**Background**

Research labs and small robotics firms move instruments and test loads along corridors, through doors and up to benches. They often have to move sideways where there is no room to turn. They need an indoor mobile robot platform on four mecanum wheels, with a flat load deck, its own computer and sensors. Staff maintain it with hand tools.

**Goals**

- Carry 130 kg, spread over a deck of at least 350 x 550 mm and no more than 470 mm high. The deck's fixings must hold this load at 0.6 g.
- Reach 2.5 m/s.
- Climb short 25% ramps fully loaded, and hold there if power fails.
- Keep all four wheels loaded when the floor under one is 15 mm out of plane.
- Run for 10 hours of light duty, mostly standing with computer and sensors on. Charge without being opened.
- See all round with two laser scanners, and shield them from a 100 N push.
- Stop at a button, with the computer staying on, and restart only after a deliberate reset.

**Constraints**

- At most 900 mm long and 600 mm wide over everything, with 50 mm of clearance between the wheels.
- Mass 90 kg. It is lifted empty, by slings.
- 48 V supply and 2 kW of drive power in all.
- Protection to IP54.
- Sensors to fit:
  - two scanners, 50 x 50 x 70 mm, 270° sweep, with two M3 threads 40 mm apart underneath and two M4 threads 36 mm apart in one side;
  - a camera of 132 mm diameter, with three M4 threads on a 70 mm circle;
  - a satellite receiver of 74 mm diameter, with two M3 threads 40 mm apart.
- 50 platforms a year. This is a premium product: function comes before cost, but tooling must pay for itself at this volume.

## Design

## What the ramp and a hard stop ask

My parts add up to an estimated 101 kg, not 90, so I size for 231 kg with payload.

- **Ramp:** 231 x 9.81 x 0.243 = 550 N. On a 127 mm wheel radius that is 17.4 N m a wheel, or 34.9 N m if the downhill pair does all the work.
- **Hard stop:** at the point of tipping, two wheels carry everything, 1.13 kN each.
- **Sideways:** 40 N m at a wheel gives 315 N along the floor, and 45° rollers turn that into an equal side force.

## Four wheels on an uneven floor

| Choice | At the brief's limits | Verdict |
|---|---|---|
| Rigid frame | 15 mm out of plane lifts a wheel, and sideways travel then drifts | out |
| Four sprung arms | Springs under 66 N/mm keep an empty wheel loaded, but a hard stop sinks one end by 567 / 66 = 8.6 mm | out: four guides, and a pitching deck |
| One rocking axle | 15 mm over a 424 mm track is 2.0° | chosen |
| Motors inboard | Fit the width, but need separate wheel bearings and leave the wheels hollow | out |
| Direct-drive hubs | 17.4 N m rated from the motor itself, 8 times what mine gives | out |
| Geared hub motors | Use the space inside the wheel | chosen |

The near axle rocks on a pin 210 mm above the floor. Buffers touch after 3 mm, at 1.5°, and steel stops meet after 7 mm, at about 3.4°.

The pin's rear taper bearing stands almost over the axle line, so it takes nearly all the wheel load. In a hard stop the joint at the pin's head sees 2.27 kN x 86 mm plus 630 N of braking x 210 mm, together 327 N m. Six M5 screws of grade 12.9, at about 10 kN each, would keep its 49 mm face closed only up to 60 kN x 49 / 8 = 368 N m, a thin margin that depends on careful tightening. So the screws are M6: at about 14 kN each, they keep the face closed up to 84 x 49 / 8 = 515 N m.

## A gear with a shaft through it

The motor gives 2.2 N m. A plain planetary stage with a 109-tooth ring would need an 11-tooth sun for this ratio. That is 7.7 mm across at module 0.7, and a 17 mm shaft has to pass through it. Stepped planets solve this: sun 33, planets 57 and 19, ring 109, so 57/33 x 109/19 = 9.91.

| At one wheel | Needed | Given |
|---|---|---|
| Average on the ramp | 17.4 N m | 2.2 x 9.91 x 0.96 = 20.9 N m rated |
| Downhill pair at worst | 34.9 N m | 40 N m peak, short time |
| Holding without power | 34.9 N m | brake 4 x 9.91 = 39.6 N m |
| Speed | 2.5 m/s | 500 W / 2.2 N m / 9.91 x 0.127 m = 2.9 m/s |

The drum turns on a 6906 and a 6002 bearing, 109 mm apart. A roller's contact with the floor wanders 29 mm to each side of the wheel's middle, so the outer one sees up to 1.45 kN. That puts 128 MPa of bending and 46 MPa of torsion into the shaft's 17 mm neck, about 150 MPa combined, a fifth of tempered 42CrMo4's 750 MPa yield. The shaft's root in the flange sees 1.13 kN x 115 mm + 40 N m = 170 N m, or 239 MPa on 20 mm bored to 11 mm if the nut's preload lets its shoulder open. Preload and fatigue there must be worked out before release.

## Rollers that hand over smoothly

Twelve rollers stand 30° apart. A profile arc of 235 mm radius keeps the wheel round, and each roller covers about 30.5°, so the next takes over just before its end.

When the contact is near a roller's end, one 608 bearing carries about the whole 1.13 kN, and full drive adds 315 x 1.41 = 445 N along its axis. Its static rating is about 1.37 kN, which leaves little margin. Shocks at door sills are still to be calculated; if they exceed it, the rollers need larger bearings.

## A low battery and a deck on posts

The battery hangs in a closed tub, 171.5 mm above the floor. The tub's sides also carry the far motors.

The deck's load runs through six stand-offs and posts, past the lid and its gasket. With 1,300 N spread evenly, the deck's middle row of holes sees 60 N m on 140 mm of remaining width, 5 mm thick: 103 MPa on average.

The lifting ears see 495 N each if only two slings pull, straight up. At 35 mm from a 50 x 6 mm root, that is 58 MPa.

## Materials and processes at 50 a year

| Pieces | Material | Process and what it asks |
|---|---|---|
| Floor, bulkhead, top frame, posts | S235 | laser or saw, weld; threads cut after welding |
| Tub sides, rocker | S355, 6 and 10 mm | laser; rocker recess milled |
| Deck | S355, 5 mm | laser, powder coat |
| Walls, lid | 304, 1.5 mm | laser, polish; flat |
| Wheel plates | 304, 5 mm | laser, bend; slits free each tab |
| Drum, covers | 6061-T6 | turn; each cover's bearing seat and spigot in one chucking |
| Motor flange | 7075-T6 | turn; painted cold to keep its temper |
| Shaft, ring, planet wheels | 42CrMo4 | turn; broach or hob |
| Sun, pinions | 16MnCr5 | hob, case harden |
| Roller treads | TPU | moulded on aluminium cores; 2,400 a year share a mould |
| Scanner guards | 6063-T6 | sawn square tube |
| Camera bracket | PA12 | powder printed; wraps the corner without tooling |

I buy the motors, brakes, encoders, bearings, battery, drives, safety relay, computer and sensors.

## Leads through a standing shaft

Each motor has one 7.5 mm lead in an 11 mm shaft bore, ending in an M23 plug under the frame. The two leads on the rocking axle hang in slack loops. Inside the body, the lanes run past the battery, so it lifts out with the harness in place.

The stop button works a two-channel relay. It removes drive torque, closes the brakes and opens the contactor, while the computer keeps its supply. Full power draws 2,000 / 48 = 42 A before losses, behind a 60 A fuse.

## Building and opening it

1. Weld, tap and coat the frame.
2. Fit electrics, panel and walls.
3. Fit the pivot, buffers and rocker with its two motors, then the far motors.
4. Screw on the wheels so that the top rollers form an X.
5. Add the sensors, then gasket, lid, stand-offs and deck.

A wheel comes off with six M4 screws, and its motor stays sealed. Hand tools do for all but pressed parts, so a motor, a roller or the pivot is changed whole. Changing the battery means removing the deck, six stand-offs, the lid with its twelve screws and two battery straps. I accept that because charging goes through a panel socket.

## Check against the brief

| Target | Verdict |
|---|---|
| 130 kg, spread | Deck met, at 103 MPa on average; S355 yields at 355 MPa, which leaves 3.4 times for the holes' edges; the welded frame to be load-tested |
| Deck fixings at 0.6 g | Met: 770 / 6 = 128 N a screw, against about 1.2 kN of friction under each |
| Deck 350 x 550, up to 470 high | Met: 410 x 620; top at 415, screw heads at 418 |
| 2.5 m/s | Met: 2.9 lengthways; sideways travel is to be capped at 0.5 |
| 25% ramp | Holding torque met; grip, which takes a friction of 0.25 x 1.41 = 0.35, is to be tested, and so is the climb's duration, as it uses short-time torque |
| 15 mm out of plane | Travel met: 2.0° of 3.4°; wheel loads against the buffers, squeezed by 1 mm, to be worked out from their stiffness and tested |
| 10 hours | To be tested: 720 Wh allows 72 W, and electronics and sensors take about 50 W; converter losses, the drives' standby and driving must still be added |
| Charging closed | Met: by the panel socket, 15 Ah at up to 5 A, so 3 hours or more |
| All-round view | Met: each guard leaves 263°. Turned by 30°, the scanners would miss a wedge of about 19° along each flank, so both stand at 45°: that leaves 4°, at most 712 x tan 4° = 50 mm wide and within the wheels' outline, and 3° along each end, at most 410 x tan 3° = 21 mm wide and within the overall length |
| 100 N on a guard | To be tested; about 128 MPa in its post, where 6063-T6 yields at about 170 MPa |
| Stop and reset | Met by the circuit; to be proved on the first robot |
| Sensors to fit | Met: each is held by its own threads |
| 900 x 600 mm | Met: 794 x 532, with screw heads |
| 50 mm clearance | Met: 56 |
| 90 kg | Missed: about 101, an estimate to be weighed. Even an aluminium deck, lid and walls would save only about 7 kg, so I ask the buyer: will 101 kg do, since slings lift it? |
| Sling lifting | Met with a spreader bar, since slings that lean inward would rub on the deck; 58 MPa in the ears, of S235's 235 MPa |
| 48 V, 2 kW | Met: four motors of 500 W |
| IP54 | To be tested |
| Cost | Not costed; quotes must show whether mould and broaches pay at 50 a year |

Three more weak spots remain:

- **Tall loads:** with the load's centre 200 mm above the deck, I estimate tipping forward at 0.49 g. The front pair's brakes alone give only 2 x 39.6 / 0.127 = 624 N, or 0.28 g. Sideways, the rocking axle doesn't steady the body until a buffer touches at 1.5°, so side stops need a test. The computer must cap sideways speed at 0.5 m/s, a limit that isn't in the model yet, so that even a dead stop on a level floor can't tip this load. The common centre of mass is 215 / 0.49 = 439 mm up. It stands 212 mm inside the outer wheels' middle, less 29 mm for the rollers' wandering contact and 20 mm for the body's lean to its steel stops: 163 mm. To tip, it must rise √(163² + 439²) - 439 = 29 mm, and 0.5 m/s can raise it by at most 0.5² / (2 x 9.81) = 0.013 m, or 13 mm. Sideways down a 25% ramp, the slope takes 14.0° of the 20.4° at which it tips. That leaves a rise of only 468 x (1 - cos 6.4°) = 3 mm, so a dead stop can tip it there: with such a load, ramps must be taken lengthways. At 2.5 m/s, a bend tighter than 2.5² / (9.81 x 163 / 439) = 1.7 m can tip it too, so the computer must also slow for bends.
- **Small feet:** the full load on one spot in mid-deck doubles the average stress, with more locally, so it needs a spreader.
- **Overhang:** the satellite receiver and antennas stand above deck height just beyond the panel end, so loads can't overhang there.

design.py (build123d, millimetres) builds the pieces and their assembly, and ends with product, the parts list, where each made piece names the folder of its shop programs. Its other words: bodies: what moves as one, the first standing still; joins: how the copies of a body hold; joints: a tree, each at 0 in the pose drawn; stops: copies that meet at the end of a range; couples: gears, screws, belts and cables; rolls: how it runs on the floor; cables: drawn only; order: each copy with the way it comes from, and how far; show: about six seconds of the product at work; along: threaded on before the wire is fixed; bends: pressed aside as the other moves; carries: the load of its use; yearly: how many are made in a year; spec: the ratings, loads, sizes and flows of such a product; drives: what moves each axis; tools: tool points with their payload. Part 1 of 3:

FILE: design.py
"""Steel mecanum platform: four geared hub motors, a rocking axle, two laser scanners and a load deck."""

import math
from collections import defaultdict

from build123d import *


# Running gear
WHEEL_D, WHEEL_W, WHEELBASE, WIDTH = 254, 100, 430, 524
AXLE_Y, AXLE_Z = WHEELBASE / 2, WHEEL_D / 2
CHEEK_X = 118  # outer face of the plates that carry the motors, and z = 0 of all wheel and motor sizes
LOBE_R, MOUNT_PCD, MOUNT_PILOT = 71, 130, 56

# Wheel
WHEEL_OUT = WIDTH / 2 - CHEEK_X
WHEEL_MID = WHEEL_OUT - WHEEL_W / 2
PLATE_T, PLATE_BEND_R = 5, 6.5
ROD_PCD, ROD_D, ROD_L, HUB_PCD = 136, 10, WHEEL_W - 2 * PLATE_T, 82
ROLLERS, ROLLER_ANGLE, ROLLER_D, ROLLER_L, TREAD_L = 12, 45, 38, 90, 89
ROLLER_ORBIT = (WHEEL_D - ROLLER_D) / 2
TREAD_R = 2 * ROLLER_ORBIT + ROLLER_D / 2  # the arc that keeps the wheel's outline round
CORE_D, END_WASHER_D, END_WASHER_T = 25, 22, 1.5
TAB_SPAN = ROLLER_L / 2 + END_WASHER_T
TAB_ROOT, TAB_END_R, TAB_HOLE_D, TAB_SLIT, TOOTH_TIP = 86, 6.5, 4.2, 3.5, 13

# Hub motor
DRUM_D, DRUM_BORE, DRUM_FROM, DRUM_TO, SEAL_Z, COVER_T, COVER_PCD = 120, 108, 15, 131, 11, 6, 114
DRUM_RELIEF, RELIEF_Z = 113, (30, 110)
FLANGE_T, FLANGE_HUB, TORQUE_T, SHAFT_END, SHAFT_FLATS, DOWEL_AT, DOWEL_L = 8, 8, 6, -26, 16, 22, 16
CABLE_BORE, CABLE_BORE_END, CABLE_HOLE, CABLE_SLANT, CABLE_FORK, CABLE_OUT = 11, 28, 10.5, 55, 24.5, 37
MAIN_BEARING_Z, OUTER_BEARING_Z, ROTOR_BEARING_Z = 17, 126, (60, 74)
STATOR_D, STATOR_BORE, STACK_FROM, STACK_TO, COIL_R, COIL_END, STATOR_SLOTS, MAGNETS = 91, 62, 34, 60, 39, 5, 18, 20
STATOR_HUB_Z, STATOR_WEB, STATOR_LUG_R, STATOR_LUG, MOTOR_LEAD_D = 41, (45, 53), 27, (16, 28, 11.5), 7.5
HALL_Z, HALL_R, HALL_SPAN, HALL_SCREWS, HALL_AT, HALL_STEP, HALL_PLUG = 27, (31, 50), 170, (120, 180, 240), 47, 48, (41, 103)
ENCODER_Z, ENCODER_GAP, ENCODER_EAR, ENCODER_SCREW_R, ENCODER_SCREWS = 57, 0.5, 1.5, 18, (50, 130)
ENCODER_WAY, BRAKE_WAY = (20.5, 6), (-27.5, 5)  # y and diameter of their leads' holes in the stator hub
BRAKE_D, BRAKE_Z, BRAKE_PCD, BRAKE_SCREW_SEAT, BRAKE_SLOT, BRAKE_SQUARE = 84, (71, 87), 76, 82.5, (82, 85), 39
ROTOR_D, ROTOR_Z, ROTOR_T, ROTOR_PCD, ROTOR_PILOT, ROTOR_HUB, ROTOR_HUB_Z, SQUARE_Z = 104, 89, 3, 96, 90, 38, 58.5, (78, 85.5)
SUN_PCD, SUN_SHANK, SUN_Z, SUN_END = 39, 21, 98, 107.5
MODULE, BACKLASH, SUN, PINION, RING = 0.7, 0.06, 33, 19, 109
PLANET = 3 * PINION  # so every pinion tooth stands alike to its wheel, and the planets need no timing marks
RATIO = PLANET / SUN * RING / PINION
MOTOR_TORQUE, GEAR_EFFICIENCY = 2.2, 0.96
PLANET_ORBIT = MODULE * (SUN + PLANET) / 2
PLANET_Z, PINION_Z, RING_Z, GEAR_END, SPLINE, RING_D, RING_PCD = 100, 107, 108, 118, (12.6, 13.6), 102, 94
CARRIER_D, CARRIER_FROM, CARRIER_T, CARRIER_HEX, CARRIER_POST_PCD, PLANET_FLOAT, SHIM_T = 84, 108.5, 6, 15.2, 56, 0.15, 0.5
BOARD_T, SPACER_L = 1.6, 10

# Frame
FRAME_T, TUB_T, HEAVY_T = 6, 4, 8
FLOOR_Z, BELLY_Z, FRAME_TOP = 270, 163, 386
FLOOR_TOP, RING_UNDER = FLOOR_Z + FRAME_T, FRAME_TOP - HEAVY_T
POST, POST_X, POST_Y, LUG_H = 16, 195, 286, 12
FRAME_X, FRAME_Y = POST_X + POST / 2, POST_Y + POST / 2
TUB_X, TUB_FRONT, TUB_REAR = CHEEK_X - FRAME_T, -136, AXLE_Y + LOBE_R
NOSE_X, NOSE_Z, STEM_X = 42, 168, 104
EYE_X, EYE_Y, EAR_ROOT, EAR_R = 238, 146, 50, 13
TONGUE_X, TONGUE_Y, OUTRIGGER_SCREWS = 112, 327, [(-185, -315), (-150, -317), (-122, -315)]
NEAR_SOCKETS, FAR_SOCKETS = [(i * 74, -160) for i in (-1, 1)], [(i * 78, 268) for i in (-1, 1)]  # of the motors
SOCKET_THREAD, PLUG_THREAD, PLUG_OUTLET, ARCH_R = 25, 23, (38, 36), 90
BUFFER_X, BUFFER_D, BUFFER_H, BUFFER_STUD = CHEEK_X - 5, 30, 28, 10
LOW_Z, MID_Z, HIGH_Z = FLOOR_TOP + LUG_H / 2, 306, RING_UNDER - LUG_H / 2  # rows of wall screws
SIDE_LUG_Y, END_LUG_X, STEM_SCREW, BROW_X = (105, 260), 60, (98, 262), 11

# Rocker and pivot; the pivot's sizes run back from the rocker's inner face
ROCKER_Y, ROCKER_T, ROCKER_TOP, ROCKER_RISE, CROWN_HALF, CROWN_R = -309, 10, 239, 23, 98, 70
PIVOT_Z, PIVOT_PCD, SAFETY_AT, LOCK_D, ROCK = 210, 24, 32, 8, 3
PIN_HEAD, PIN_RECESS, PIN_DOWEL_AT, PIN_DOWEL_L = 50, 2, 20.5, 10
BULKHEAD_AT = -FRAME_Y - ROCKER_Y - ROCKER_T
HARD_STOP_Y, HARD_STOP_Z = -192, ROCKER_TOP + 7  # met once a buffer is squeezed by 4
HOUSING_AT, HOUSING_PILOT, HOUSING_PCD, HOUSING_END, CONE_Z, CONE_W = BULKHEAD_AT + HEAVY_T, 52, 68, 116, (19, 78), 15

# Body
SKIN_T, GASKET_T, GASKET_GAP, STEM_Z = 1.5, 3, 2, 245
BODY_X, BODY_Y, LID_Z = FRAME_X + SKIN_T, FRAME_Y + SKIN_T, FRAME_TOP + GASKET_GAP
WALL_TOP = LID_Z - 0.2
DECK_W, DECK_L, DECK_T, DECK_TOP, DECK_PITCH, DECK_HOLES, DECK_HOLE_D, DECK_FIXING_D = 410, 620, 5, 415, 50, (7, 12), 40, 5
STANDOFF_FLATS, STANDOFF_D, STANDOFF_PILOT, DECK_SCREW_L = 13, 15.2, 11, 35
LID_SCREW_X, LID_SCREW_Y, LID_SPACER_D = 75, (95, 190), 6
FAN_AT, FAN, FAN_PITCH, SIDE_GROMMET, GROMMET_HOLE = (-207, 357), 40, 32, (-243, 335), 16
FILTER = (38, 3)

# Control panel: x and z of each fitting
STOP_AT, SWITCH_AT, SWITCH_HOLE, SCANNER_SOCKET = (0, 365), (-136, 322), (30, 22), (-170, 306)
USB_AT, BUTTON_AT = [(-29, 335), (29, 335)], [(-18, 302), (18, 302)]
OUTLET_AT, ANTENNA_AT = [(x, 314) for x in (-99, -80, -61)], [(-75, 373), (75, 373)]
NET_AT, NET_SCREWS = [(-166, 361), (-133, 361)], [(-9.5, 12), (9.5, -12)]  # D-series flange
STOP_D, USB_D, OUTLET_D, ANTENNA_D, NET_D, SCANNER_SOCKET_D, SCANNER_PLUG_L = 16, 27, 12, 6, 24, 10, 17
ISOLATOR_AT, ISOLATOR_D, ISOLATOR = (150, 352), 22, (44, 44, 36)  # on the rear wall

# Sensors
SCANNER_AT, SCANNER_TURN, SCANNER_W, SCANNER_PITCH, OUTRIGGER_T = (-205, -356), -45, 50, 40, 3
GUARD_W, GUARD_WALL, GUARD_Z, GUARD_WINDOW, GUARD_POST = 55, 2, (6, 81), (34, 65), 3  # heights over the floor plate
GUARD_SCREWS, GUARD_SCREW_Z, GUARD_LEAD, GUARD_LEAD_D = (-18, 18), 12, (15, 30), 8
CAMERA_AT, CAMERA_D, CAMERA_BACK, CAMERA_PCD = (144, 322), 132, -306, 70
CORNER_T, CORNER_TAIL = 3, -272
PUCK_AT, PUCK_D, PUCK_H, PUCK_Z, PUCK_PITCH, SHELF_Y = (174, -352), 74, 22, 423, 40, (-380, -311)
PUCK_LEAD, SHELF_T = (10, -16), 2

# Electrics
BATTERY, BATTERY_Y, PAD, PAD_T, STRAP_Y, STRAP_T, STRAP_FOOT = (160, 260, 150), 15, (150, 30), 3, (-45, 95), 2, 97
TRAY_Z, TRAY_TONGUE, TRAY_FLARE, TRAY_SCREWS = BELLY_Z + TUB_T, 84, (25, 16), (120, 220)  # the flare by its angle and length
BATTERY_Z = TRAY_Z + SKIN_T + PAD_T
DRIVE_X, DRIVE_Y, DRIVE_PLATE, DRIVE_PLATE_T, DRIVE_PLATE_SCREWS = 147, 56, (74, 250), 6, (46, 234)
POWER_AT, POWER_BOARD, POWER_SCREWS = (-145, -190), (70, 100), (60, 90)
POWER_PLUGS = {name: (x, y) for x, names in ((-26, ("outlet", "router", "supply")), (26, ("safety", "fan", "computer"))) for y, name in zip((-26, 0, 26), names)}
UNIT_EAR, UNIT_FOOT, TERMINAL_H = 6, 2.5, 8
UNITS = {  # length, width, height; terminals along the top
    "Servo drive": ((76, 64, 26), 6), "Main fuse": ((64, 30, 22), 4), "Contactor": ((44, 40, 48), 4), "Safety relay": ((80, 44, 26), 7),
    "Distribution block": ((90, 36, 24), 9), "Brake chopper": ((64, 36, 30), 1), "Converter 12 V": ((98, 52, 30), 2), "Converter 5 V": ((56, 34, 22), 2),
    "Computer": ((150, 84, 44), 9), "Router": ((90, 70, 24), 9), "Inertial unit": ((40, 28, 14), 1), "CAN adapter": ((48, 22, 16), 2),
}
UNIT_AT = {  # x, y and turn on the floor plate
    "Main fuse": (-5, -145, 0), "Contactor": (-5, -200, 0), "Safety relay": (-76, -226, 90), "Distribution block": (128, -190, 0), "Brake chopper": (140, -147, 0),
    "Converter 12 V": (-145, 215, 90), "Converter 5 V": (85, -240, 0), "Computer": (0, 230, 0), "Router": (147, 215, 90), "Inertial unit": (0, 171, 0), "CAN adapter": (-147, 141, 0),
}

# Metric threads and bearings
PITCH = {3: 0.5, 4: 0.7, 5: 0.8, 6: 1, 8: 1.25, 10: 1.5, SOCKET_THREAD: 1.5}
CUT_PLAY = 0.5  # of a turned pilot in a laser-cut hole
CLEAR = {3: 3.4, 4: 4.5, 5: 5.5, 6: 6.6, 8: 9}
BEARINGS = {"608": (8, 22, 7), "688": (8, 16, 5), "6002": (15, 32, 9), "6804": (20, 32, 7), "6906": (30, 47, 9), "32005": (25, 47, CONE_W)}
GRIP = {"608": 0.015, "688": -0.01, "6002": 0.028, "6804": 0.028, "6906": 0.05, "32005": 0.03}  # the motor's aluminium seats stay tight to 90 C; the 6906 and 6002 have C4 clearance for it, the 6804 C3
SEAT = {size: round(outside - GRIP[size], 3) for size, (_, outside, _) in BEARINGS.items()}

UP, DOWN = (Align.CENTER, Align.CENTER, Align.MIN), (Align.CENTER, Align.CENTER, Align.MAX)
RIGHT, LEFT, BACK, FRONT, ABOVE, BELOW = (1, 0, 0), (-1, 0, 0), (0, 1, 0), (0, -1, 0), (0, 0, 1), (0, 0, -1)


# ---------------------------------------------------------------- features


def polar(r, angle):
    return r * math.cos(math.radians(angle)), r * math.sin(math.radians(angle))


def bolt_circle(d, count, start=0, z=0):
    return [Pos(*polar(d / 2, start + 360 * k / count), z) for k in range(count)]


def corners(across, along, z=0):
    return [Pos(i * across / 2, j * along / 2, z) for i in (-1, 1) for j in (-1, 1)]


def facing(point, way):
    """A place whose z axis points along way."""
    return Location(Plane(point, z_dir=way))


def chamfered(section):
    """The (radius, z) points of a turned section that is given as (diameter, z) or (diameter, z, chamfer)."""
    plain, points = [Vector(c[0] / 2, c[1]) for c in section], []
    for k, corner in enumerate(section):
        here, beside = plain[k], (plain[k - 1], plain[(k + 1) % len(plain)])
        points += [here + (p - here).normalized() * corner[2] for p in beside] if len(corner) > 2 else [here]
    return [(p.X, p.Y) for p in points]


def half_section(section):
    with BuildSketch(Plane.XZ) as sketch:
        Polygon(*chamfered(section), align=None)
    return sketch.sketch


def tube(bore, outside, z0, z1, edge=0.3):
    return [(bore, z0, edge), (outside, z0, edge), (outside, z1, edge), (bore, z1, edge)]


def drill(places, d, depth):
    """Plain holes from each place down its z axis; at a thread's diameter they are tapped through."""
    with Locations(*places):
        Cylinder(d / 2, depth, align=DOWN, mode=Mode.SUBTRACT)


def tap(places, d, depth):
    """Blind tapped holes, drilled three pitches deeper than their thread."""
    core, bottom = d - PITCH[d], -depth - 3 * PITCH[d]
    with BuildPart() as hole:
        revolve(half_section([(0, 0), (d, 0), (d, -depth), (core, -depth), (core, bottom), (0, bottom - 0.3 * core)]), Axis.Z)
    with Locations(*places):
        add(hole.part, mode=Mode.SUBTRACT)


def groove(d, outside, z0, z1):
    revolve(half_section([(d, z0), (outside + 1, z0), (outside + 1, z1), (d, z1)]), Axis.Z, mode=Mode.SUBTRACT)


def mill_flats(sides, flats, z0, z1):
    """Mills a square or a hexagon on a round."""
    with BuildSketch(Plane.XY.offset(z0)) as waste:
        Circle(flats)
        RegularPolygon(flats / 2, sides, major_radius=False, rotation=90 - 180 / sides, mode=Mode.SUBTRACT)
    extrude(waste.sketch, z1 - z0, mode=Mode.SUBTRACT)


def bend(start, y0, y1, t, r, angle):
    """Bends a sheet that lies on the plane start up along that plane's y axis, and gives the plane of the next flat."""
    edge = Face(Wire.make_polygon([start.from_local_coords((0, y, z)) for y, z in ((y0, 0), (y1, 0), (y1, t), (y0, t))]))
    revolve(edge, Axis(start.from_local_coords((0, 0, t + r)), -start.y_dir), angle)
    return Plane(start.location * Pos(0, 0, t + r) * Rot(0, -angle, 0) * Pos(0, 0, -t - r))


def span(x0, x1, y0, y1, radius=0, mode=Mode.ADD):
    """A rectangle by its edges."""
    with Locations(((x0 + x1) / 2, (y0 + y1) / 2)):
        RectangleRounded(abs(x1 - x0), abs(y1 - y0), radius, mode=mode) if radius else Rectangle(abs(x1 - x0), abs(y1 - y0), mode=mode)


def circles(points, d):
    with Locations(*points):
        Circle(d / 2, mode=Mode.SUBTRACT)


def nearest(sketch, *points):
    return [sketch.vertices().sort_by_distance((*p, 0))[0] for p in points]


def crown(z, rise):
    """The hump of the rocker's top edge: a round crown that runs out level on both sides."""
    radii = (CROWN_HALF**2 + rise**2) / (2 * rise)
    turn = (CROWN_HALF * CROWN_R / radii, z + rise - rise * CROWN_R / radii)
    with BuildSketch() as sketch:
        with BuildLine():
            ThreePointArc((-turn[0], turn[1]), (0, z + rise), turn)
            for side in (-1, 1):
                TangentArc((side * CROWN_HALF, z), (side * turn[0], turn[1]), tangent=(-side, 0))
            Polyline((-CROWN_HALF, z), (-CROWN_HALF, z - rise), (CROWN_HALF, z - rise), (CROWN_HALF, z))
        make_face()
    return sketch.sketch


def tooth_flank(teeth, addendum, dedendum, backlash):
    """Root, foot, middle and tip of a 20 degree involute flank, as radius and angle from the tooth's centre line."""
    pitch = MODULE * teeth / 2
    base = pitch * math.cos(math.radians(20))

    def angle(r):
        pressure = math.acos(min(base / r, 1))
        return math.degrees((math.pi * MODULE / 2 - backlash) / (2 * pitch) + math.tan(math.radians(20)) - math.radians(20) - math.tan(pressure) + pressure)

    root, tip = pitch - dedendum * MODULE, pitch + addendum * MODULE
    return [(r, angle(r)) for r in (root, max(root, base), (max(root, base) + tip) / 2, tip)]


def gear(teeth, z, addendum=1, dedendum=1.25, backlash=BACKLASH):
    """A spur gear's outline at height z, with a tooth on the x axis."""
    root, foot, middle, tip = tooth_flank(teeth, addendum, dedendum, backlash)
    step, edges = 360 / teeth, []
    for at in (k * step for k in range(teeth)):
        for side in (-1, 1):
            edges.append(Edge.make_three_point_arc(*(polar(r, at + side * a) for r, a in (foot, middle, tip))))
            if foot != root:
                edges.append(Edge.make_line(*(polar(r, at + side * a) for r, a in (root, foot))))
        edges.append(Edge.make_three_point_arc(*(polar(tip[0], at + a) for a in (-tip[1], 0, tip[1]))))
        edges.append(Edge.make_three_point_arc(*(polar(root[0], at + a) for a in (root[1], step / 2, step - root[1]))))
    return Pos(0, 0, z) * Face(Wire(edges))


# ---------------------------------------------------------------- frame

POSTS = [(i * POST_X, j * POST_Y) for i in (-1, 1) for j in (-1, 0, 1)]
EYES = [(i * EYE_X, j * EYE_Y) for i in (-1, 1) for j in (-1, 1)]
SIDE_LUGS = [(j * y, LOW_Z) for y in SIDE_LUG_Y for j in (-1, 1)] + [(-SIDE_LUG_Y[1], HIGH_Z)]
SIDE_SCREWS = SIDE_LUGS + [(j * POST_Y, z) for j in (-1, 0, 1) for z in (MID_Z, HIGH_Z)]
END_LUGS = [(0, LOW_Z), (-END_LUG_X, HIGH_Z), (END_LUG_X, HIGH_Z)]
BROW_SCREWS = [(i * BROW_X, RING_UNDER + HEAVY_T / 2) for i in (-1, 1)]
STEM_SCREWS = [(i * STEM_SCREW[0], STEM_SCREW[1]) for i in (-1, 1)]
PANEL_SCREWS = END_LUGS + BROW_SCREWS + STEM_SCREWS
POST_END_Z = (MID_Z - POST, HIGH_Z - POST)
REAR_SCREWS = END_LUGS + [(i * POST_X, z) for i in (-1, 1) for z in POST_END_Z]
LID_SCREWS = [(i * x, j * y) for x, y in [(LID_SCREW_X, POST_Y)] + [(POST_X, y) for y in LID_SCREW_Y] for i in (-1, 1) for j in (-1, 1)]
STRAP_SCREWS = [(i * STRAP_FOOT, y) for i in (-1, 1) for y in STRAP_Y]


def unit_place(name):
    x, y, turn = UNIT_AT[name]
    return Pos(x, y, FLOOR_TOP) * Rot(0, 0, turn)


def unit_screws(name):
    return [Pos(i * (UNITS[name][0][0] / 2 + UNIT_EAR), 0, UNIT_FOOT) for i in (-1, 1)]


def plan(places):
    return [(p.position.X, p.position.Y) for p in places]


def make_floor_plate():
    """Carries the body; its ears take the lifting eyes and its tongues the scanners."""
    with BuildPart() as part:
        with BuildSketch() as sketch:
            Rectangle(2 * FRAME_X, 2 * FRAME_Y)
            for turn in (1, -1):
                span(-turn * FRAME_X, -turn * TONGUE_X, 0, -turn * TONGUE_Y, 4)
            for x, y in EYES:
                root = math.copysign(FRAME_X, x)
                with BuildLine():
                    Polyline((x, y - EAR_R), (root, y - EAR_ROOT / 2), (root, y + EAR_ROOT / 2), (x, y + EAR_R))
                    ThreePointArc((x, y - EAR_R), (x + math.copysign(EAR_R, x), y), (x, y + EAR_R))
                make_face()
            with Locations((0, BATTERY_Y)):
                RectangleRounded(BATTERY[0] + 8, BATTERY[1] + 8, 4, mode=Mode.SUBTRACT)
            span(-102, 102, 244, 274, 6, Mode.SUBTRACT)  # a hand's way to the far motors' sockets
            span(-65, 65, 196, 260, 6, Mode.SUBTRACT)  # air under the computer
            circles(EYES, CLEAR[8])
            circles(NEAR_SOCKETS, SOCKET_THREAD)  # M25 x 1.5
            circles([(i * BUFFER_X, -AXLE_Y) for i in (-1, 1)], 8)
            circles([(turn * x, turn * y) for turn in (1, -1) for x, y in OUTRIGGER_SCREWS] + STRAP_SCREWS, 5)
            circles(plan(unit_place(name) * p for name in UNIT_AT for p in unit_screws(name)), 4)
            circles(plan(Pos(i * DRIVE_X, 0) * p for i in (-1, 1) for p in corners(*DRIVE_PLATE_SCREWS)), 4)
            circles(plan(Pos(*POWER_AT) * p for p in corners(*POWER_SCREWS)), 3)
        extrude(amount=FRAME_T)
    return part.part


def motor_seat(y, start, screw_hole):
    """The holes for a motor's flange, in a sketch whose axes are the robot's y and z."""
    circles([(y, AXLE_Z)], MOUNT_PILOT + CUT_PLAY)
    circles(plan(Pos(y, AXLE_Z) * p for p in bolt_circle(MOUNT_PCD, 6, start)), screw_hole)


def make_tub_side():
    """One side of the battery tub. An arch runs from its belly into the lobe that carries a far motor, and its nose is the rocker's hard stop."""
    drop = math.degrees(math.asin((ARCH_R - BELLY_Z + AXLE_Z) / (ARCH_R + LOBE_R)))
    touch, centre = (Vector(AXLE_Y, AXLE_Z) - Vector(polar(r, drop)) for r in (LOBE_R, LOBE_R + ARCH_R))
    with BuildPart() as part:
        with BuildSketch() as sketch:
            with BuildLine():
                Polyline(
                    (TUB_REAR, AXLE_Z), (TUB_REAR, FLOOR_Z), (HARD_STOP_Y, FLOOR_Z), (HARD_STOP_Y, HARD_STOP_Z), (TUB_FRONT, HARD_STOP_Z),
                    (TUB_FRONT, BELLY_Z), (centre.X, BELLY_Z),
                )
                TangentArc((centre.X, BELLY_Z), touch, tangent=(1, 0))
                ThreePointArc(touch, (AXLE_Y, AXLE_Z - LOBE_R), (TUB_REAR, AXLE_Z))
            make_face()
            fillet(nearest(sketch, (TUB_FRONT, HARD_STOP_Z)), 15)
            motor_seat(AXLE_Y, 0, 4)
        extrude(amount=FRAME_T)
    return part.part


def make_tub_floor():
    with BuildPart() as part:
        with BuildSketch():
            span(-TUB_X, TUB_X, TUB_FRONT, TUB_REAR)
            circles(FAR_SOCKETS, SOCKET_THREAD)  # M25 x 1.5
            circles(plan(Pos(0, BATTERY_Y) * p for p in corners(*TRAY_SCREWS)), 4)
        extrude(amount=TUB_T)
    return part.part


def make_tub_wall():
    with BuildPart() as part:
        with BuildSketch():
            span(-TUB_X, TUB_X, TRAY_Z, FLOOR_Z)
        extrude(amount=TUB_T)
    return part.part


def make_nose_cheek():
    with BuildPart() as part:
        with BuildSketch():
            span(HEAVY_T - FRAME_Y, TUB_FRONT, NOSE_Z, FLOOR_Z)
        extrude(amount=FRAME_T)
    return part.part


def make_bulkhead():
    """Carries the pivot. The safety pin swings in the notch over the housing's seat."""
    with BuildPart() as part:
        with BuildSketch() as sketch:
            span(16 - STEM_X, STEM_X - 16, NOSE_Z, FLOOR_Z)  # clear of the rocker's seams
            fillet(sketch.vertices().group_by(Axis.Y)[0], 20)
            span(-STEM_X, STEM_X, STEM_SCREW[1] - 8, FLOOR_Z)
            circles([(0, PIVOT_Z)], HOUSING_PILOT + CUT_PLAY)
            span(-8, 8, PIVOT_Z, PIVOT_Z + SAFETY_AT + 8, 3, Mode.SUBTRACT)
            circles([(0, PIVOT_Z - SAFETY_AT)], LOCK_D)
            circles(plan(Pos(0, PIVOT_Z) * p for p in bolt_circle(HOUSING_PCD, 4, 45)), CLEAR[6])
            circles(STEM_SCREWS, 4)
        extrude(amount=HEAVY_T)
    return part.part


def make_post():
    with BuildPart() as part:
        Box(POST, POST, RING_UNDER - FLOOR_TOP, align=UP)
        drill([facing((POST / 2, 0, z - FLOOR_TOP), RIGHT) for z in (MID_Z, HIGH_Z)], 4, POST)
        drill([facing((0, POST / 2, z - FLOOR_TOP), BACK) for z in POST_END_Z], 4, POST)
    return part.part


def make_wall_lug():
    with BuildPart() as part:
        Box(POST, POST, LUG_H)
        drill([facing((POST / 2, 0, 0), RIGHT)], 4, POST)
    return part.part


def top_frame():
    with BuildSketch() as sketch:
        Rectangle(2 * FRAME_X, 2 * FRAME_Y)
        RectangleRounded(2 * (FRAME_X - POST), 2 * (FRAME_Y - POST), 6, mode=Mode.SUBTRACT)
    return sketch.sketch


def make_top_frame():
    with BuildPart() as part:
        extrude(top_frame(), HEAVY_T)
        drill([Pos(x, y, HEAVY_T) for x, y in POSTS], 6, HEAVY_T)
        drill([Pos(x, y, HEAVY_T) for x, y in LID_SCREWS], 3, HEAVY_T)
        drill([facing((x, -FRAME_Y, z - RING_UNDER), FRONT) for x, z in BROW_SCREWS], 4, POST)
    return part.part


# ---------------------------------------------------------------- rocker and pivot

MOUNT_TURN = {(1, -1): 0, (-1, -1): 30, (1, 1): 30, (-1, 1): 30}  # of each motor flange, from a screw at the top


def make_rocker():
    """The cross plate; y is the height over the floor. The recess in its back centres it on the pivot pin, and a dowel clocks it."""
    with BuildPart() as part:
        with BuildSketch():
            span(-CHEEK_X, CHEEK_X, BELLY_Z, ROCKER_TOP)
            add(crown(ROCKER_TOP, ROCKER_RISE))
            circles(plan(Pos(0, PIVOT_Z) * p for p in bolt_circle(PIVOT_PCD, 6)), CLEAR[6])
            circles([(0, PIVOT_Z + SAFETY_AT)], CLEAR[5])
            circles([(0, PIVOT_Z - SAFETY_AT)], LOCK_D)
        extrude(amount=ROCKER_T)
        drill([Pos(0, PIVOT_Z, ROCKER_T)], PIN_HEAD, PIN_RECESS)
        drill([Pos(PIN_DOWEL_AT, PIVOT_Z, ROCKER_T - PIN_RECESS)], PIN_DOWEL_HOLE, PIN_DOWEL_L / 2)
    return part.part


def rocker_cheek(side):
    """Its front edge runs into the lobe without a notch. It is drawn in the robot's y and z."""
    front, rear = ROCKER_Y + ROCKER_T, LOBE_R - AXLE_Y
    corner = Vector(front + AXLE_Y, BELLY_Z - AXLE_Z)
    touch = Vector(-AXLE_Y, AXLE_Z) + (corner.normalized() * LOBE_R).rotate(Axis.Z, math.degrees(math.acos(LOBE_R / corner.length)))
    with BuildPart() as part:
        with BuildSketch() as sketch:
            with BuildLine():
                Polyline((rear, AXLE_Z), (rear, ROCKER_TOP), (front, ROCKER_TOP), (front, BELLY_Z), touch)
                ThreePointArc(touch, (-AXLE_Y, AXLE_Z - LOBE_R), (rear, AXLE_Z))
            make_face()
            fillet(nearest(sketch, (rear, ROCKER_TOP)), 30)
            motor_seat(-AXLE_Y, 90 + MOUNT_TURN[side, -1], CLEAR[4])
        extrude(amount=ROCKER_T)
    return part.part


def make_rocker_cheek_right():
    return rocker_cheek(1)


def make_rocker_cheek_left():
    return rocker_cheek(-1)


PIN_END, PIN_TIP, HEAD_END, PIN_RELIEF, PIN_DOWEL_SEAT, PIN_DOWEL_HOLE = CONE_Z[1] + CONE_W - 0.5, 111, BULKHEAD_AT + 0.5, (7.8, 2.65), 3.98, 4.1
PIVOT_PIN = [
    (0, -PIN_RECESS), (PIN_HEAD - 0.03, -PIN_RECESS, 0.5), (PIN_HEAD - 0.03, HEAD_END, 0.3), (35, HEAD_END), (35, CONE_Z[0] - 2, 1), (31, CONE_Z[0] - 2), (31, CONE_Z[0]),
    (25, CONE_Z[0]), (25, PIN_END, 1), (10, PIN_END), (10, PIN_TIP, 1), (0, PIN_TIP),
]
PIVOT_HOUSING = [
    (SEAT["32005"], BULKHEAD_AT + 1, 0.5), (HOUSING_PILOT, BULKHEAD_AT + 1, 0.5), (HOUSING_PILOT, HOUSING_AT), (80, HOUSING_AT, 0.5), (80, HOUSING_AT + 10, 0.5),
    (57, HOUSING_AT + 10), (57, HOUSING_END, 1), (SEAT["32005"], HOUSING_END, 1), (SEAT["32005"], CONE_Z[1]),
    (42, CONE_Z[1], 0.3), (42, CONE_Z[0] + CONE_W, 0.3), (SEAT["32005"], CONE_Z[0] + CONE_W),
]
PIVOT_CAP = tube(10.5, 31, 0, 5, 0.5)  # its lock nut preloads the bearings, at 3 N m over the nut's own drag
SAFETY_PIN = [(5, 0), (9, 0, 0.3), (9, HOUSING_AT - 1, 1), (5, HOUSING_AT - 1)]


def make_pivot_pin():
    with BuildPart() as part:
        revolve(half_section(PIVOT_PIN), Axis.Z)
        groove(PIN_RELIEF[0], 10, PIN_END, PIN_END + PIN_RELIEF[1])
        tap([p * Rot(180, 0, 0) for p in bolt_circle(PIVOT_PCD, 6, 0, -PIN_RECESS)], 6, 12.5)
        drill([Pos(PIN_DOWEL_AT, 0, HEAD_END)], PIN_DOWEL_SEAT, HEAD_END + PIN_RECESS)
    return part.part


def make_pivot_housing():
    with BuildPart() as part:
        revolve(half_section(PIVOT_HOUSING), Axis.Z)
        drill(bolt_circle(HOUSING_PCD, 4, 45, HOUSING_AT + 10), 6, 10)
    return part.part


def make_pivot_cap():
    with BuildPart() as part:
        revolve(half_section(PIVOT_CAP), Axis.Z)
    return part.part


def make_safety_pin():
    with BuildPart() as part:
        revolve(half_section(SAFETY_PIN), Axis.Z)
    return part.part


# ---------------------------------------------------------------- hub motor

COLLAR_Z, CLIP_Z = MAIN_BEARING_Z + BEARINGS["6906"][2], ROTOR_BEARING_Z[1] + BEARINGS["6804"][2]
SHAFT_TIP, CLIP_GROOVE = OUTER_BEARING_Z + BEARINGS["6002"][2] - 0.5, (19, 1.3)  # DIN 471 on a 20 mm shaft
ROTOR_FACE, SUN_SEAT, DRUM_FACE = ROTOR_Z + ROTOR_T, ROTOR_Z - 1, WHEEL_OUT - PLATE_T
SPIGOT, FLATS_END, CARRIER_END = DRUM_BORE - 0.04, 0.5 - FLANGE_HUB, OUTER_BEARING_Z - SHIM_T
PLATE_FACE, CARRIER_FACE, CARRIER_TO = PLANET_Z - 1, GEAR_END + 1, GEAR_END + 1 + CARRIER_T
HUB_KNURL, STATOR_KNURL, SHAFT_HEX, ROTOR_SPIGOT = 25.06, STATOR_BORE + 0.04, CARRIER_HEX + 0.03, SEAT["6804"] - 0.04
DOWEL_SEAT, DOWEL_HOLE, POST_SEAT, POST_POCKET, POCKET_DEPTH, PLANET_LIP = 4.98, 5.2, 7.97, 8.03, 3, 13
PLANET_SEAT_DEPTH, RING_LIP, RING_SCREW_SEAT, RING_COUNTERBORE, COUNTERSINK = BEARINGS["688"][2] + PLANET_FLOAT, GEAR_END - 3, DRUM_FACE - 4.5, 7.5, 6.72
MOTOR_SHAFT = [
    (0, SHAFT_END), (20, SHAFT_END, 1.2), (20, FLANGE_T), (30, FLANGE_T, 0.5), (30, COLLAR_Z), (34, COLLAR_Z, 0.3), (34, STATOR_WEB[0], 0.5),
    (HUB_KNURL, STATOR_WEB[0]), (HUB_KNURL, STATOR_WEB[1], 0.5), (23, STATOR_WEB[1]), (23, ROTOR_BEARING_Z[0]), (20, ROTOR_BEARING_Z[0]), (20, CLIP_Z + 3),
    (17, CLIP_Z + 7), (17, CARRIER_TO, 0.8), (15, CARRIER_TO), (15, SHAFT_TIP, 0.8), (0, SHAFT_TIP),
]
MOTOR_FLANGE = [(20.02, -FLANGE_HUB, 0.3), (MOUNT_PILOT, -FLANGE_HUB, 1), (MOUNT_PILOT, 0), (2 * LOBE_R, 0, 0.5), (2 * LOBE_R, FLANGE_T, 0.5), (20.02, FLANGE_T, 0.5)]
DRUM = tube(DRUM_BORE, DRUM_D, DRUM_FROM, DRUM_TO)
DRUM_WAIST = [(DRUM_BORE, RELIEF_Z[1]), (DRUM_RELIEF, RELIEF_Z[1]), (DRUM_RELIEF, RELIEF_Z[0]), (DRUM_BORE, RELIEF_Z[0])]
INNER_COVER = [
    (40, SEAL_Z, 0.5), (DRUM_D, SEAL_Z, 0.3), (DRUM_D, DRUM_FROM, 0.3), (SPIGOT, DRUM_FROM), (SPIGOT, DRUM_FROM + 2.5, 0.5), (57, DRUM_FROM + 2.5), (57, COLLAR_Z, 0.5),
    (SEAT["6906"], COLLAR_Z, 0.5), (SEAT["6906"], MAIN_BEARING_Z), (38, MAIN_BEARING_Z), (38, SEAL_Z + 5), (40, SEAL_Z + 5),
]
OUTER_COVER = [
    (0, DRUM_FACE), (0, SHAFT_TIP + 1.5), (26, SHAFT_TIP + 1.5), (26, SHAFT_TIP + 0.5), (SEAT["6002"], SHAFT_TIP + 0.5), (SEAT["6002"], OUTER_BEARING_Z, 0.5),
    (CARRIER_D + 2, OUTER_BEARING_Z), (CARRIER_D + 2, GEAR_END, 0.3), (RING_D, GEAR_END), (RING_D, RING_LIP, 0.5), (SPIGOT, RING_LIP, 0.5), (SPIGOT, DRUM_TO),
    (DRUM_D, DRUM_TO, 0.3), (DRUM_D, DRUM_TO + COVER_T, 0.3), (106, DRUM_TO + COVER_T), (106, DRUM_FACE, 0.3),
]
STATOR_HUB = [
    (48, STATOR_HUB_Z, 0.3), (STATOR_KNURL, STATOR_HUB_Z, 0.5), (STATOR_KNURL, STACK_TO), (68, STACK_TO), (68, STACK_TO + COIL_END + 1), (BRAKE_D + 4, STACK_TO + COIL_END + 1, 0.3),
    (BRAKE_D + 4, BRAKE_Z[0] + 1.5, 0.3), (BRAKE_D + 0.05, BRAKE_Z[0] + 1.5, 0.3), (BRAKE_D + 0.05, BRAKE_Z[0]), (48, BRAKE_Z[0], 0.3),
    (48, STATOR_WEB[1]), (25, STATOR_WEB[1], 0.3), (25, STATOR_WEB[0], 0.5), (48, STATOR_WEB[0]),
]
ROTOR_DISC = [
    (SEAT["6804"], ROTOR_HUB_Z, 0.3), (ROTOR_HUB, ROTOR_HUB_Z, 0.5), (ROTOR_HUB, SQUARE_Z[0]), (46, SQUARE_Z[0], 1), (46, SQUARE_Z[1]), (56, SQUARE_Z[1]), (56, SUN_SEAT),
    (ROTOR_PILOT - 0.04, SUN_SEAT, 0.3), (ROTOR_PILOT - 0.04, ROTOR_Z), (ROTOR_D, ROTOR_Z, 0.3), (ROTOR_D, ROTOR_FACE, 0.5), (48.5, ROTOR_FACE, 0.3), (48.5, SUN_SEAT),
    (SEAT["6804"], SUN_SEAT, 0.3), (SEAT["6804"], ROTOR_BEARING_Z[1]), (29, ROTOR_BEARING_Z[1]), (29, ROTOR_BEARING_Z[0] + BEARINGS["6804"][2]), (SEAT["6804"], ROTOR_BEARING_Z[0] + BEARINGS["6804"][2]),
]
SUN_FLANGE = [
    (SUN_SHANK - 0.06, SUN_SEAT - 1.5), (ROTOR_SPIGOT, SUN_SEAT - 1.5, 0.3), (ROTOR_SPIGOT, SUN_SEAT), (48, SUN_SEAT, 0.3), (48, ROTOR_FACE, 0.3), (29, ROTOR_FACE), (29, SUN_Z, 0.3), (SUN_SHANK - 0.06, SUN_Z, 0.4),
]
SUN_GEAR = [(17.5, SUN_SEAT), (SUN_SHANK, SUN_SEAT, 0.4), (SUN_SHANK, SUN_Z), (MODULE * (SUN + 2), SUN_Z), (MODULE * (SUN + 2), SUN_END, 0.5), (17.5, SUN_END, 0.3)]
PLANET_WHEEL = [(SPLINE[0], PLANET_Z), (MODULE * (PLANET + 2), PLANET_Z, 0.5), (MODULE * (PLANET + 2), PINION_Z), (SPLINE[0], PINION_Z)]
SPLINE_SEAT, JOURNAL_Z = SPLINE[1] + 0.02, (PLATE_FACE - BEARINGS["688"][2], CARRIER_FACE + BEARINGS["688"][2])
PLANET_PINION = [
    (0, JOURNAL_Z[0]), (8, JOURNAL_Z[0], 0.4), (8, PLATE_FACE), (10, PLATE_FACE), (10, PLANET_Z), (SPLINE_SEAT, PLANET_Z, 0.5), (SPLINE_SEAT, PINION_Z),
    (MODULE * (PINION + 2), PINION_Z), (MODULE * (PINION + 2), GEAR_END, 0.5), (10, GEAR_END), (10, CARRIER_FACE), (8, CARRIER_FACE), (8, JOURNAL_Z[1], 0.4), (0, JOURNAL_Z[1]),
]
RING_GEAR = [(MODULE * (RING - 1.6), RING_Z, 0.3), (RING_D - 0.1, RING_Z, 0.5), (RING_D - 0.1, GEAR_END, 0.5), (MODULE * (RING - 1.6), GEAR_END)]  # short teeth clear the pinions' roots
CARRIER = [
    (15, CARRIER_FROM, 0.4), (30, CARRIER_FROM, 0.5), (30, CARRIER_FACE), (CARRIER_D, CARRIER_FACE, 0.3), (CARRIER_D, CARRIER_TO, 0.3), (20, CARRIER_TO), (20, CARRIER_END), (15, CARRIER_END, 0.3),
]
CARRIER_PLATE = tube(38, CARRIER_D, PLATE_FACE - CARRIER_T, PLATE_FACE)
POST_END, POST_THREAD = PLATE_FACE - POCKET_DEPTH + 0.2, 7.5
CARRIER_POST = [(0, POST_END), (8, POST_END, 0.3), (8, PLATE_FACE), (12, PLATE_FACE), (12, CARRIER_FACE), (8, CARRIER_FACE), (8, CARRIER_TO, 0.5), (0, CARRIER_TO)]


def make_motor_shaft():
    """Stands still; its hexagon holds the carrier. The cable comes in along its bore and leaves by the slanted hole."""
    with BuildPart() as part:
        revolve(half_section(MOTOR_SHAFT), Axis.Z)
        groove(CLIP_GROOVE[0], 20, CLIP_Z, CLIP_Z + CLIP_GROOVE[1])
        revolve(half_section([(0, SHAFT_END), (CABLE_BORE, SHAFT_END), (CABLE_BORE, CABLE_BORE_END), (0, CABLE_BORE_END + 0.3 * CABLE_BORE)]), Axis.Z, mode=Mode.SUBTRACT)
        with Locations(Pos(0, 0, CABLE_FORK) * Rot(0, CABLE_SLANT, 0)):
            Cylinder(CABLE_HOLE / 2, 30, align=UP, mode=Mode.SUBTRACT)
        with Locations(*[(i * (SHAFT_FLATS / 2 + 5), 0, SHAFT_END) for i in (-1, 1)]):
            Box(10, 20, FLATS_END - SHAFT_END, align=UP, mode=Mode.SUBTRACT)
        mill_flats(6, SHAFT_HEX, CARRIER_FROM, CARRIER_TO)
    return part.part


def make_motor_flange():
    with BuildPart() as part:
        revolve(half_section(MOTOR_FLANGE), Axis.Z)
        drill(bolt_circle(MOUNT_PCD, 6, 0, FLANGE_T), CLEAR[4], FLANGE_T)
        drill([Pos(DOWEL_AT, 0, FLANGE_T)], DOWEL_SEAT, FLANGE_T + FLANGE_HUB)
    return part.part


def make_torque_washer():
    """Sits on the shaft's flats and on the flange's dowel."""
    with BuildPart() as part:
        with BuildSketch():
            Circle(20.3 / 2)
            Rectangle(SHAFT_FLATS + 0.2, 30, mode=Mode.INTERSECT)
        opening = extrude(amount=TORQUE_T, mode=Mode.PRIVATE)
        Cylinder(MOUNT_PILOT / 2 - 0.5, TORQUE_T, align=UP)
        add(opening, mode=Mode.SUBTRACT)
        drill([Pos(DOWEL_AT, 0, TORQUE_T)], DOWEL_HOLE, TORQUE_T)
    return part.part


def make_drum():
    with BuildPart() as part:
        revolve(half_section(DRUM + DRUM_WAIST), Axis.Z)
        tap(bolt_circle(COVER_PCD, 6, 30, DRUM_TO) + [p * Rot(180, 0, 0) for p in bolt_circle(COVER_PCD, 6, 30, DRUM_FROM)], 3, 7.5)
    return part.part


def make_inner_cover():
    with BuildPart() as part:
        revolve(half_section(INNER_COVER), Axis.Z)
        drill(bolt_circle(COVER_PCD, 6, 30, DRUM_FROM), CLEAR[3], DRUM_FROM - SEAL_Z)
    return part.part


def make_outer_cover():
    """Centres the ring gear in its lip, and takes its torque to the wheel plate."""
    with BuildPart() as part:
        revolve(half_section(OUTER_COVER), Axis.Z)
        drill(bolt_circle(COVER_PCD, 6, 30, DRUM_TO + COVER_T), CLEAR[3], COVER_T)
        tap(bolt_circle(HUB_PCD, 6, 0, DRUM_FACE), 4, 8.5)
        drill(bolt_circle(RING_PCD, 6, 30, DRUM_FACE), CLEAR[4], DRUM_FACE - GEAR_END)
        drill(bolt_circle(RING_PCD, 6, 30, DRUM_FACE), RING_COUNTERBORE, DRUM_FACE - RING_SCREW_SEAT)
    return part.part


def make_stator_hub():
    """Carries the stator on its knurl, the encoder's head in its cup and the brake in its rim."""
    with BuildPart() as part:
        revolve(half_section(STATOR_HUB), Axis.Z)
        drill([Pos(*polar(ENCODER_SCREW_R, a), STATOR_WEB[1]) for a in ENCODER_SCREWS], 3, STATOR_WEB[1] - STATOR_WEB[0])
        drill(bolt_circle(BRAKE_PCD, 3, 90, BRAKE_Z[0]), 3, BRAKE_Z[0] - STACK_TO)
        for y, d in (ENCODER_WAY, BRAKE_WAY):
            drill([Pos(0, y, BRAKE_Z[0])], d, BRAKE_Z[0] - STATOR_HUB_Z)
    return part.part


def make_hall_board():
    """Screwed to the stator itself, which times the latches to the winding."""
    with BuildPart() as part:
        with BuildSketch():
            Circle(HALL_R[1])
            Circle(HALL_R[0], mode=Mode.SUBTRACT)
            Polygon((0, 0), *[polar(2 * HALL_R[1], 180 + k * HALL_SPAN / 2) for k in (-1, 0, 1)], align=None, mode=Mode.INTERSECT)
            circles([polar(COIL_R, a) for a in HALL_SCREWS], 3.2)
        extrude(amount=BOARD_T)
    return part.part


def make_rotor_disc():
    """The brake's disc slides on the square of its hub."""
    with BuildPart() as part:
        revolve(half_section(ROTOR_DISC), Axis.Z)
        mill_flats(4, BRAKE_SQUARE, *SQUARE_Z)
        drill(bolt_circle(ROTOR_PCD, 4, 45, ROTOR_FACE), CLEAR[3], ROTOR_T)
        tap(bolt_circle(SUN_PCD, 4, 45, SUN_SEAT), 3, 7)
    return part.part


def make_sun_flange():
    with BuildPart() as part:
        revolve(half_section(SUN_FLANGE), Axis.Z)
        with Locations(*bolt_circle(SUN_PCD, 4, 45, ROTOR_FACE)):
            CounterSinkHole(CLEAR[3] / 2, COUNTERSINK / 2, counter_sink_angle=90)  # ISO 10642
    return part.part


def make_sun_gear():
    """Its shank is knurled and pressed into the sun flange."""
    with BuildPart() as part:
        extrude(gear(SUN, SUN_Z), SUN_END - SUN_Z, dir=ABOVE)
        Cylinder(SUN_SHANK / 2, SUN_Z, align=UP)
        revolve(half_section(SUN_GEAR), Axis.Z, mode=Mode.INTERSECT)
    return part.part


def planet_spline():
    """The planet wheel's bore: the pinion's own teeth, shortened, and 0.01 tight on each flank."""
    with BuildSketch() as sketch:
        add(gear(PINION, 0, backlash=BACKLASH + 0.02))
        Circle(SPLINE[1] / 2, mode=Mode.INTERSECT)
        Circle(SPLINE[0] / 2)
    return sketch.sketch


def make_planet_wheel():
    with BuildPart() as part:
        extrude(gear(PLANET, PLANET_Z), PINION_Z - PLANET_Z, dir=ABOVE)
        revolve(half_section([(0, PLANET_Z), *PLANET_WHEEL[1:3], (0, PINION_Z)]), Axis.Z, mode=Mode.INTERSECT)
        extrude(planet_spline(), PINION_Z, dir=ABOVE, mode=Mode.SUBTRACT)
    return part.part


def make_planet_pinion():
    """Its teeth run on under the planet wheel, turned down to a spline that drives and clocks the wheel."""
    with BuildPart() as part:
        extrude(gear(PINION, PLANET_Z), GEAR_END - PLANET_Z, dir=ABOVE)
        Cylinder(5, JOURNAL_Z[1], align=UP)
        revolve(half_section(PLANET_PINION), Axis.Z, mode=Mode.INTERSECT)
    return part.part


def make_ring_gear():
    with BuildPart() as part:
        revolve(half_section(RING_GEAR), Axis.Z)
        extrude(gear(RING, RING_Z, 1.25, 1, -BACKLASH), GEAR_END - RING_Z, dir=ABOVE, mode=Mode.SUBTRACT)
        drill(bolt_circle(RING_PCD, 6, 30, GEAR_END), 4, GEAR_END - RING_Z)
    return part.part


def planet_seats(face, way):
    """Three seats for the planets' bearings in a face that looks that way; the lips behind them take the end thrust."""
    places = [facing(p.position, way) for p in bolt_circle(2 * PLANET_ORBIT, 3, 0, face)]
    drill(places, SEAT["688"], PLANET_SEAT_DEPTH)
    drill(places, PLANET_LIP, CARRIER_T)


def make_carrier():
    """Pressed on the shaft's hexagon, so the planets turn on the spot."""
    with BuildPart() as part:
        revolve(half_section(CARRIER), Axis.Z)
        planet_seats(CARRIER_FACE, BELOW)
        drill(bolt_circle(CARRIER_POST_PCD, 3, 60, CARRIER_TO), POST_SEAT, CARRIER_T)
        with BuildSketch():
            RegularPolygon(CARRIER_HEX / 2, 6, major_radius=False)
        extrude(amount=CARRIER_END, mode=Mode.SUBTRACT)
    return part.part


def make_carrier_plate():
    """Holds the planets' inboard ends."""
    with BuildPart() as part:
        revolve(half_section(CARRIER_PLATE), Axis.Z)
        planet_seats(PLATE_FACE, ABOVE)
        drill(bolt_circle(CARRIER_POST_PCD, 3, 60, PLATE_FACE), POST_POCKET, POCKET_DEPTH)
        with Locations(*[p * Rot(180, 0, 0) for p in bolt_circle(CARRIER_POST_PCD, 3, 60, PLATE_FACE - CARRIER_T)]):
            CounterSinkHole(CLEAR[3] / 2, COUNTERSINK / 2, counter_sink_angle=90)  # ISO 10642
    return part.part


def make_carrier_post():
    with BuildPart() as part:
        revolve(half_section(CARRIER_POST), Axis.Z)
        tap([Pos(0, 0, POST_END) * Rot(180, 0, 0)], 3, POST_THREAD)
    return part.part

# ---------------------------------------------------------------- wheel

CORE_END, ROLLER_FLOAT = ROLLER_L / 2, 0.15
BEARING_AT = CORE_END - ROLLER_FLOAT - BEARINGS["608"][2]
ROLLER_CORE = [
    (SEAT["608"], -CORE_END, 0.3), (CORE_D, -CORE_END, 0.3), (CORE_D, CORE_END, 0.3), (SEAT["608"], CORE_END, 0.3),
    (SEAT["608"], BEARING_AT), (19, BEARING_AT), (19, -BEARING_AT), (SEAT["608"], -BEARING_AT),
]
ROLLER_AXLE = [
    (0, -CORE_END), (7.99, -CORE_END, 0.4), (7.99, 7.5 - CORE_END), (9, 7.5 - CORE_END), (9, CORE_END - 7.5), (7.99, CORE_END - 7.5), (7.99, CORE_END, 0.4), (0, CORE_END),
]  # the screws clamp the washers to its ends; the inner rings slide on it, so no clamping force passes the balls
END_WASHER = [(4.2, 0), (11, 0), (11, 0.5), (END_WASHER_D, 0.5), (END_WASHER_D, END_WASHER_T), (4.2, END_WASHER_T)]
WHEEL_ROD = [(0, 0), (ROD_D, 0, 0.3), (ROD_D, ROD_L, 0.3), (0, ROD_L)]
ROD_THREAD, AXLE_THREAD = 8.5, 11
TAB_CORNER = TAB_SPAN / math.cos(math.radians(ROLLER_ANGLE)) - ROD_L / 2
TAB_SETBACK = PLATE_BEND_R * math.tan(math.radians(ROLLER_ANGLE / 2))
TAB_START, TAB_HOLE = TAB_CORNER - TAB_SETBACK, ROD_L / 2 / math.sin(math.radians(ROLLER_ANGLE)) - TAB_SPAN - TAB_SETBACK
TAB_TOP = ROLLER_ORBIT + TAB_END_R


def wheel_plate(inner):
    """A right-hand plate, lying on its outer face: twelve teeth, each with a tab bent up square to its roller."""
    with BuildPart() as tab:
        flat = bend(Plane((0, -TAB_START, 0), x_dir=FRONT, z_dir=ABOVE), TAB_ROOT, TAB_TOP, PLATE_T, PLATE_BEND_R, ROLLER_ANGLE)
        with BuildSketch(flat):
            with BuildLine():
                nose = CenterArc((TAB_HOLE, ROLLER_ORBIT), TAB_END_R, -35, 125)
                Polyline(nose @ 1, (0, TAB_TOP), (0, TAB_ROOT), (3, TAB_ROOT), nose @ 0)
            make_face()
            circles([(TAB_HOLE, ROLLER_ORBIT)], TAB_HOLE_D)
        extrude(amount=PLATE_T)
    with BuildPart() as part:
        with BuildSketch():
            with BuildLine():
                back, root = TAB_ROOT - TAB_SLIT, TAB_SLIT / 2 - TAB_START
                next_tip = Vector(TAB_TOP, -TOOTH_TIP).rotate(Axis.Z, -360 / ROLLERS)
                for k in range(ROLLERS):
                    def at(*point):
                        return Vector(*point).rotate(Axis.Z, k * 360 / ROLLERS)
                    Polyline(at(TAB_TOP, -TOOTH_TIP), at(TAB_TOP, -TAB_START), at(TAB_ROOT, -TAB_START), at(TAB_ROOT, root))
                    ThreePointArc(at(TAB_ROOT, root), at(TAB_ROOT - TAB_SLIT / 2, root + TAB_SLIT / 2), at(back, root))
                    Polyline(at(back, root), at(back, -TAB_START - 10), at(next_tip))
            make_face()
            circles(plan(bolt_circle(ROD_PCD, ROLLERS)), CLEAR[4])
            if inner:
                Circle((DRUM_D + CUT_PLAY) / 2, mode=Mode.SUBTRACT)
            else:
                circles(plan(bolt_circle(HUB_PCD, 6)), CLEAR[4])
        extrude(amount=PLATE_T)
        with PolarLocations(0, ROLLERS):
            add(tab.part)
    return part.part


def make_outer_plate_right():
    return wheel_plate(inner=False)


def make_inner_plate_right():
    return wheel_plate(inner=True)


def make_outer_plate_left():
    with BuildPart() as part:
        add(wheel_plate(inner=False))
        mirror(about=Plane.XZ, mode=Mode.REPLACE)
    return part.part


def make_inner_plate_left():
    with BuildPart() as part:
        add(wheel_plate(inner=True))
        mirror(about=Plane.XZ, mode=Mode.REPLACE)
    return part.part


def make_wheel_rod():
    with BuildPart() as part:
        revolve(half_section(WHEEL_ROD), Axis.Z)
        tap([Pos(0, 0, ROD_L), Rot(180, 0, 0)], 4, ROD_THREAD)
    return part.part


def make_roller_tread():
    """Polyurethane, 90 Shore A, moulded on its core."""
    end = ROLLER_D / 2 - TREAD_R + math.sqrt(TREAD_R**2 - (TREAD_L / 2) ** 2)
    with BuildPart() as part:
        with BuildSketch(Plane.XZ):
            with BuildLine():
                Polyline((end, TREAD_L / 2), (CORE_D / 2, TREAD_L / 2), (CORE_D / 2, -TREAD_L / 2), (end, -TREAD_L / 2))
                ThreePointArc((end, -TREAD_L / 2), (ROLLER_D / 2, 0), (end, TREAD_L / 2))
            make_face()
        revolve(axis=Axis.Z)
    return part.part


def make_roller_core():
    with BuildPart() as part:
        revolve(half_section(ROLLER_CORE), Axis.Z)
    return part.part


def make_roller_axle():
    with BuildPart() as part:
        revolve(half_section(ROLLER_AXLE), Axis.Z)
        tap([Pos(0, 0, CORE_END), Rot(180, 0, 0) * Pos(0, 0, CORE_END)], 4, AXLE_THREAD)
    return part.part


def make_end_washer():
    with BuildPart() as part:
        revolve(half_section(END_WASHER), Axis.Z)
    return part.part


# ---------------------------------------------------------------- body

FAN_SCREWS = plan(Pos(*FAN_AT) * p for p in corners(FAN_PITCH, FAN_PITCH))
STANDOFF_TOP = DECK_TOP - DECK_T - FRAME_TOP
STANDOFF = [
    (CLEAR[6], 0), (STANDOFF_PILOT, 0), (STANDOFF_PILOT, GASKET_GAP + SKIN_T),
    (STANDOFF_D, GASKET_GAP + SKIN_T, 0.8), (STANDOFF_D, STANDOFF_TOP, 0.8), (CLEAR[6], STANDOFF_TOP),
]


def end_wall():
    """The outline that panel and rear wall share, seen from outside; it steps up over the scanner's tongue."""
    with BuildSketch() as sketch:
        span(-FRAME_X, FRAME_X, FLOOR_Z, WALL_TOP)
        span(-FRAME_X, 0.5 - TONGUE_X, FLOOR_Z, FLOOR_TOP + 0.3, mode=Mode.SUBTRACT)
    return sketch.sketch


def make_panel():
    with BuildPart() as part:
        with BuildSketch():
            span(-STEM_X, STEM_X, STEM_Z, FLOOR_Z)
            add(crown(STEM_Z, ROCKER_RISE - 1), mode=Mode.SUBTRACT)
            add(end_wall())
            circles(PANEL_SCREWS, CLEAR[4])
            for places, d in (([STOP_AT, *BUTTON_AT], STOP_D), (USB_AT, USB_D), (OUTLET_AT, OUTLET_D), (ANTENNA_AT, ANTENNA_D), (NET_AT, NET_D), ([SCANNER_SOCKET], SCANNER_SOCKET_D)):
                circles(places, d + 0.3)
            circles([(x + i, z + j) for x, z in NET_AT for i, j in NET_SCREWS], 3.2)
            circles([CAMERA_AT], GROMMET_HOLE)
            with Locations(SWITCH_AT):
                Rectangle(SWITCH_HOLE[0] + 0.2, SWITCH_HOLE[1] + 0.2, mode=Mode.SUBTRACT)
        extrude(amount=SKIN_T)
    return part.part


def make_rear_wall():
    with BuildPart() as part:
        with BuildSketch():
            add(end_wall())
            circles(REAR_SCREWS, CLEAR[4])
            circles([SCANNER_SOCKET], SCANNER_SOCKET_D + 0.3)
            circles([ISOLATOR_AT], ISOLATOR_D + 0.3)
        extrude(amount=SKIN_T)
    return part.part


def make_side_wall():
    with BuildPart() as part:
        with BuildSketch():
            span(-FRAME_Y, FRAME_Y, FLOOR_Z, WALL_TOP)
            for j in (-1, 1):
                span(j * EYE_Y - EAR_ROOT / 2 - 0.5, j * EYE_Y + EAR_ROOT / 2 + 0.5, FLOOR_Z, FLOOR_TOP + 0.3, mode=Mode.SUBTRACT)
            circles(SIDE_SCREWS, CLEAR[4])
            circles([FAN_AT], FILTER[0] - 4)
            circles(FAN_SCREWS, CLEAR[3])
            circles([SIDE_GROMMET], GROMMET_HOLE)
        extrude(amount=SKIN_T)
    return part.part
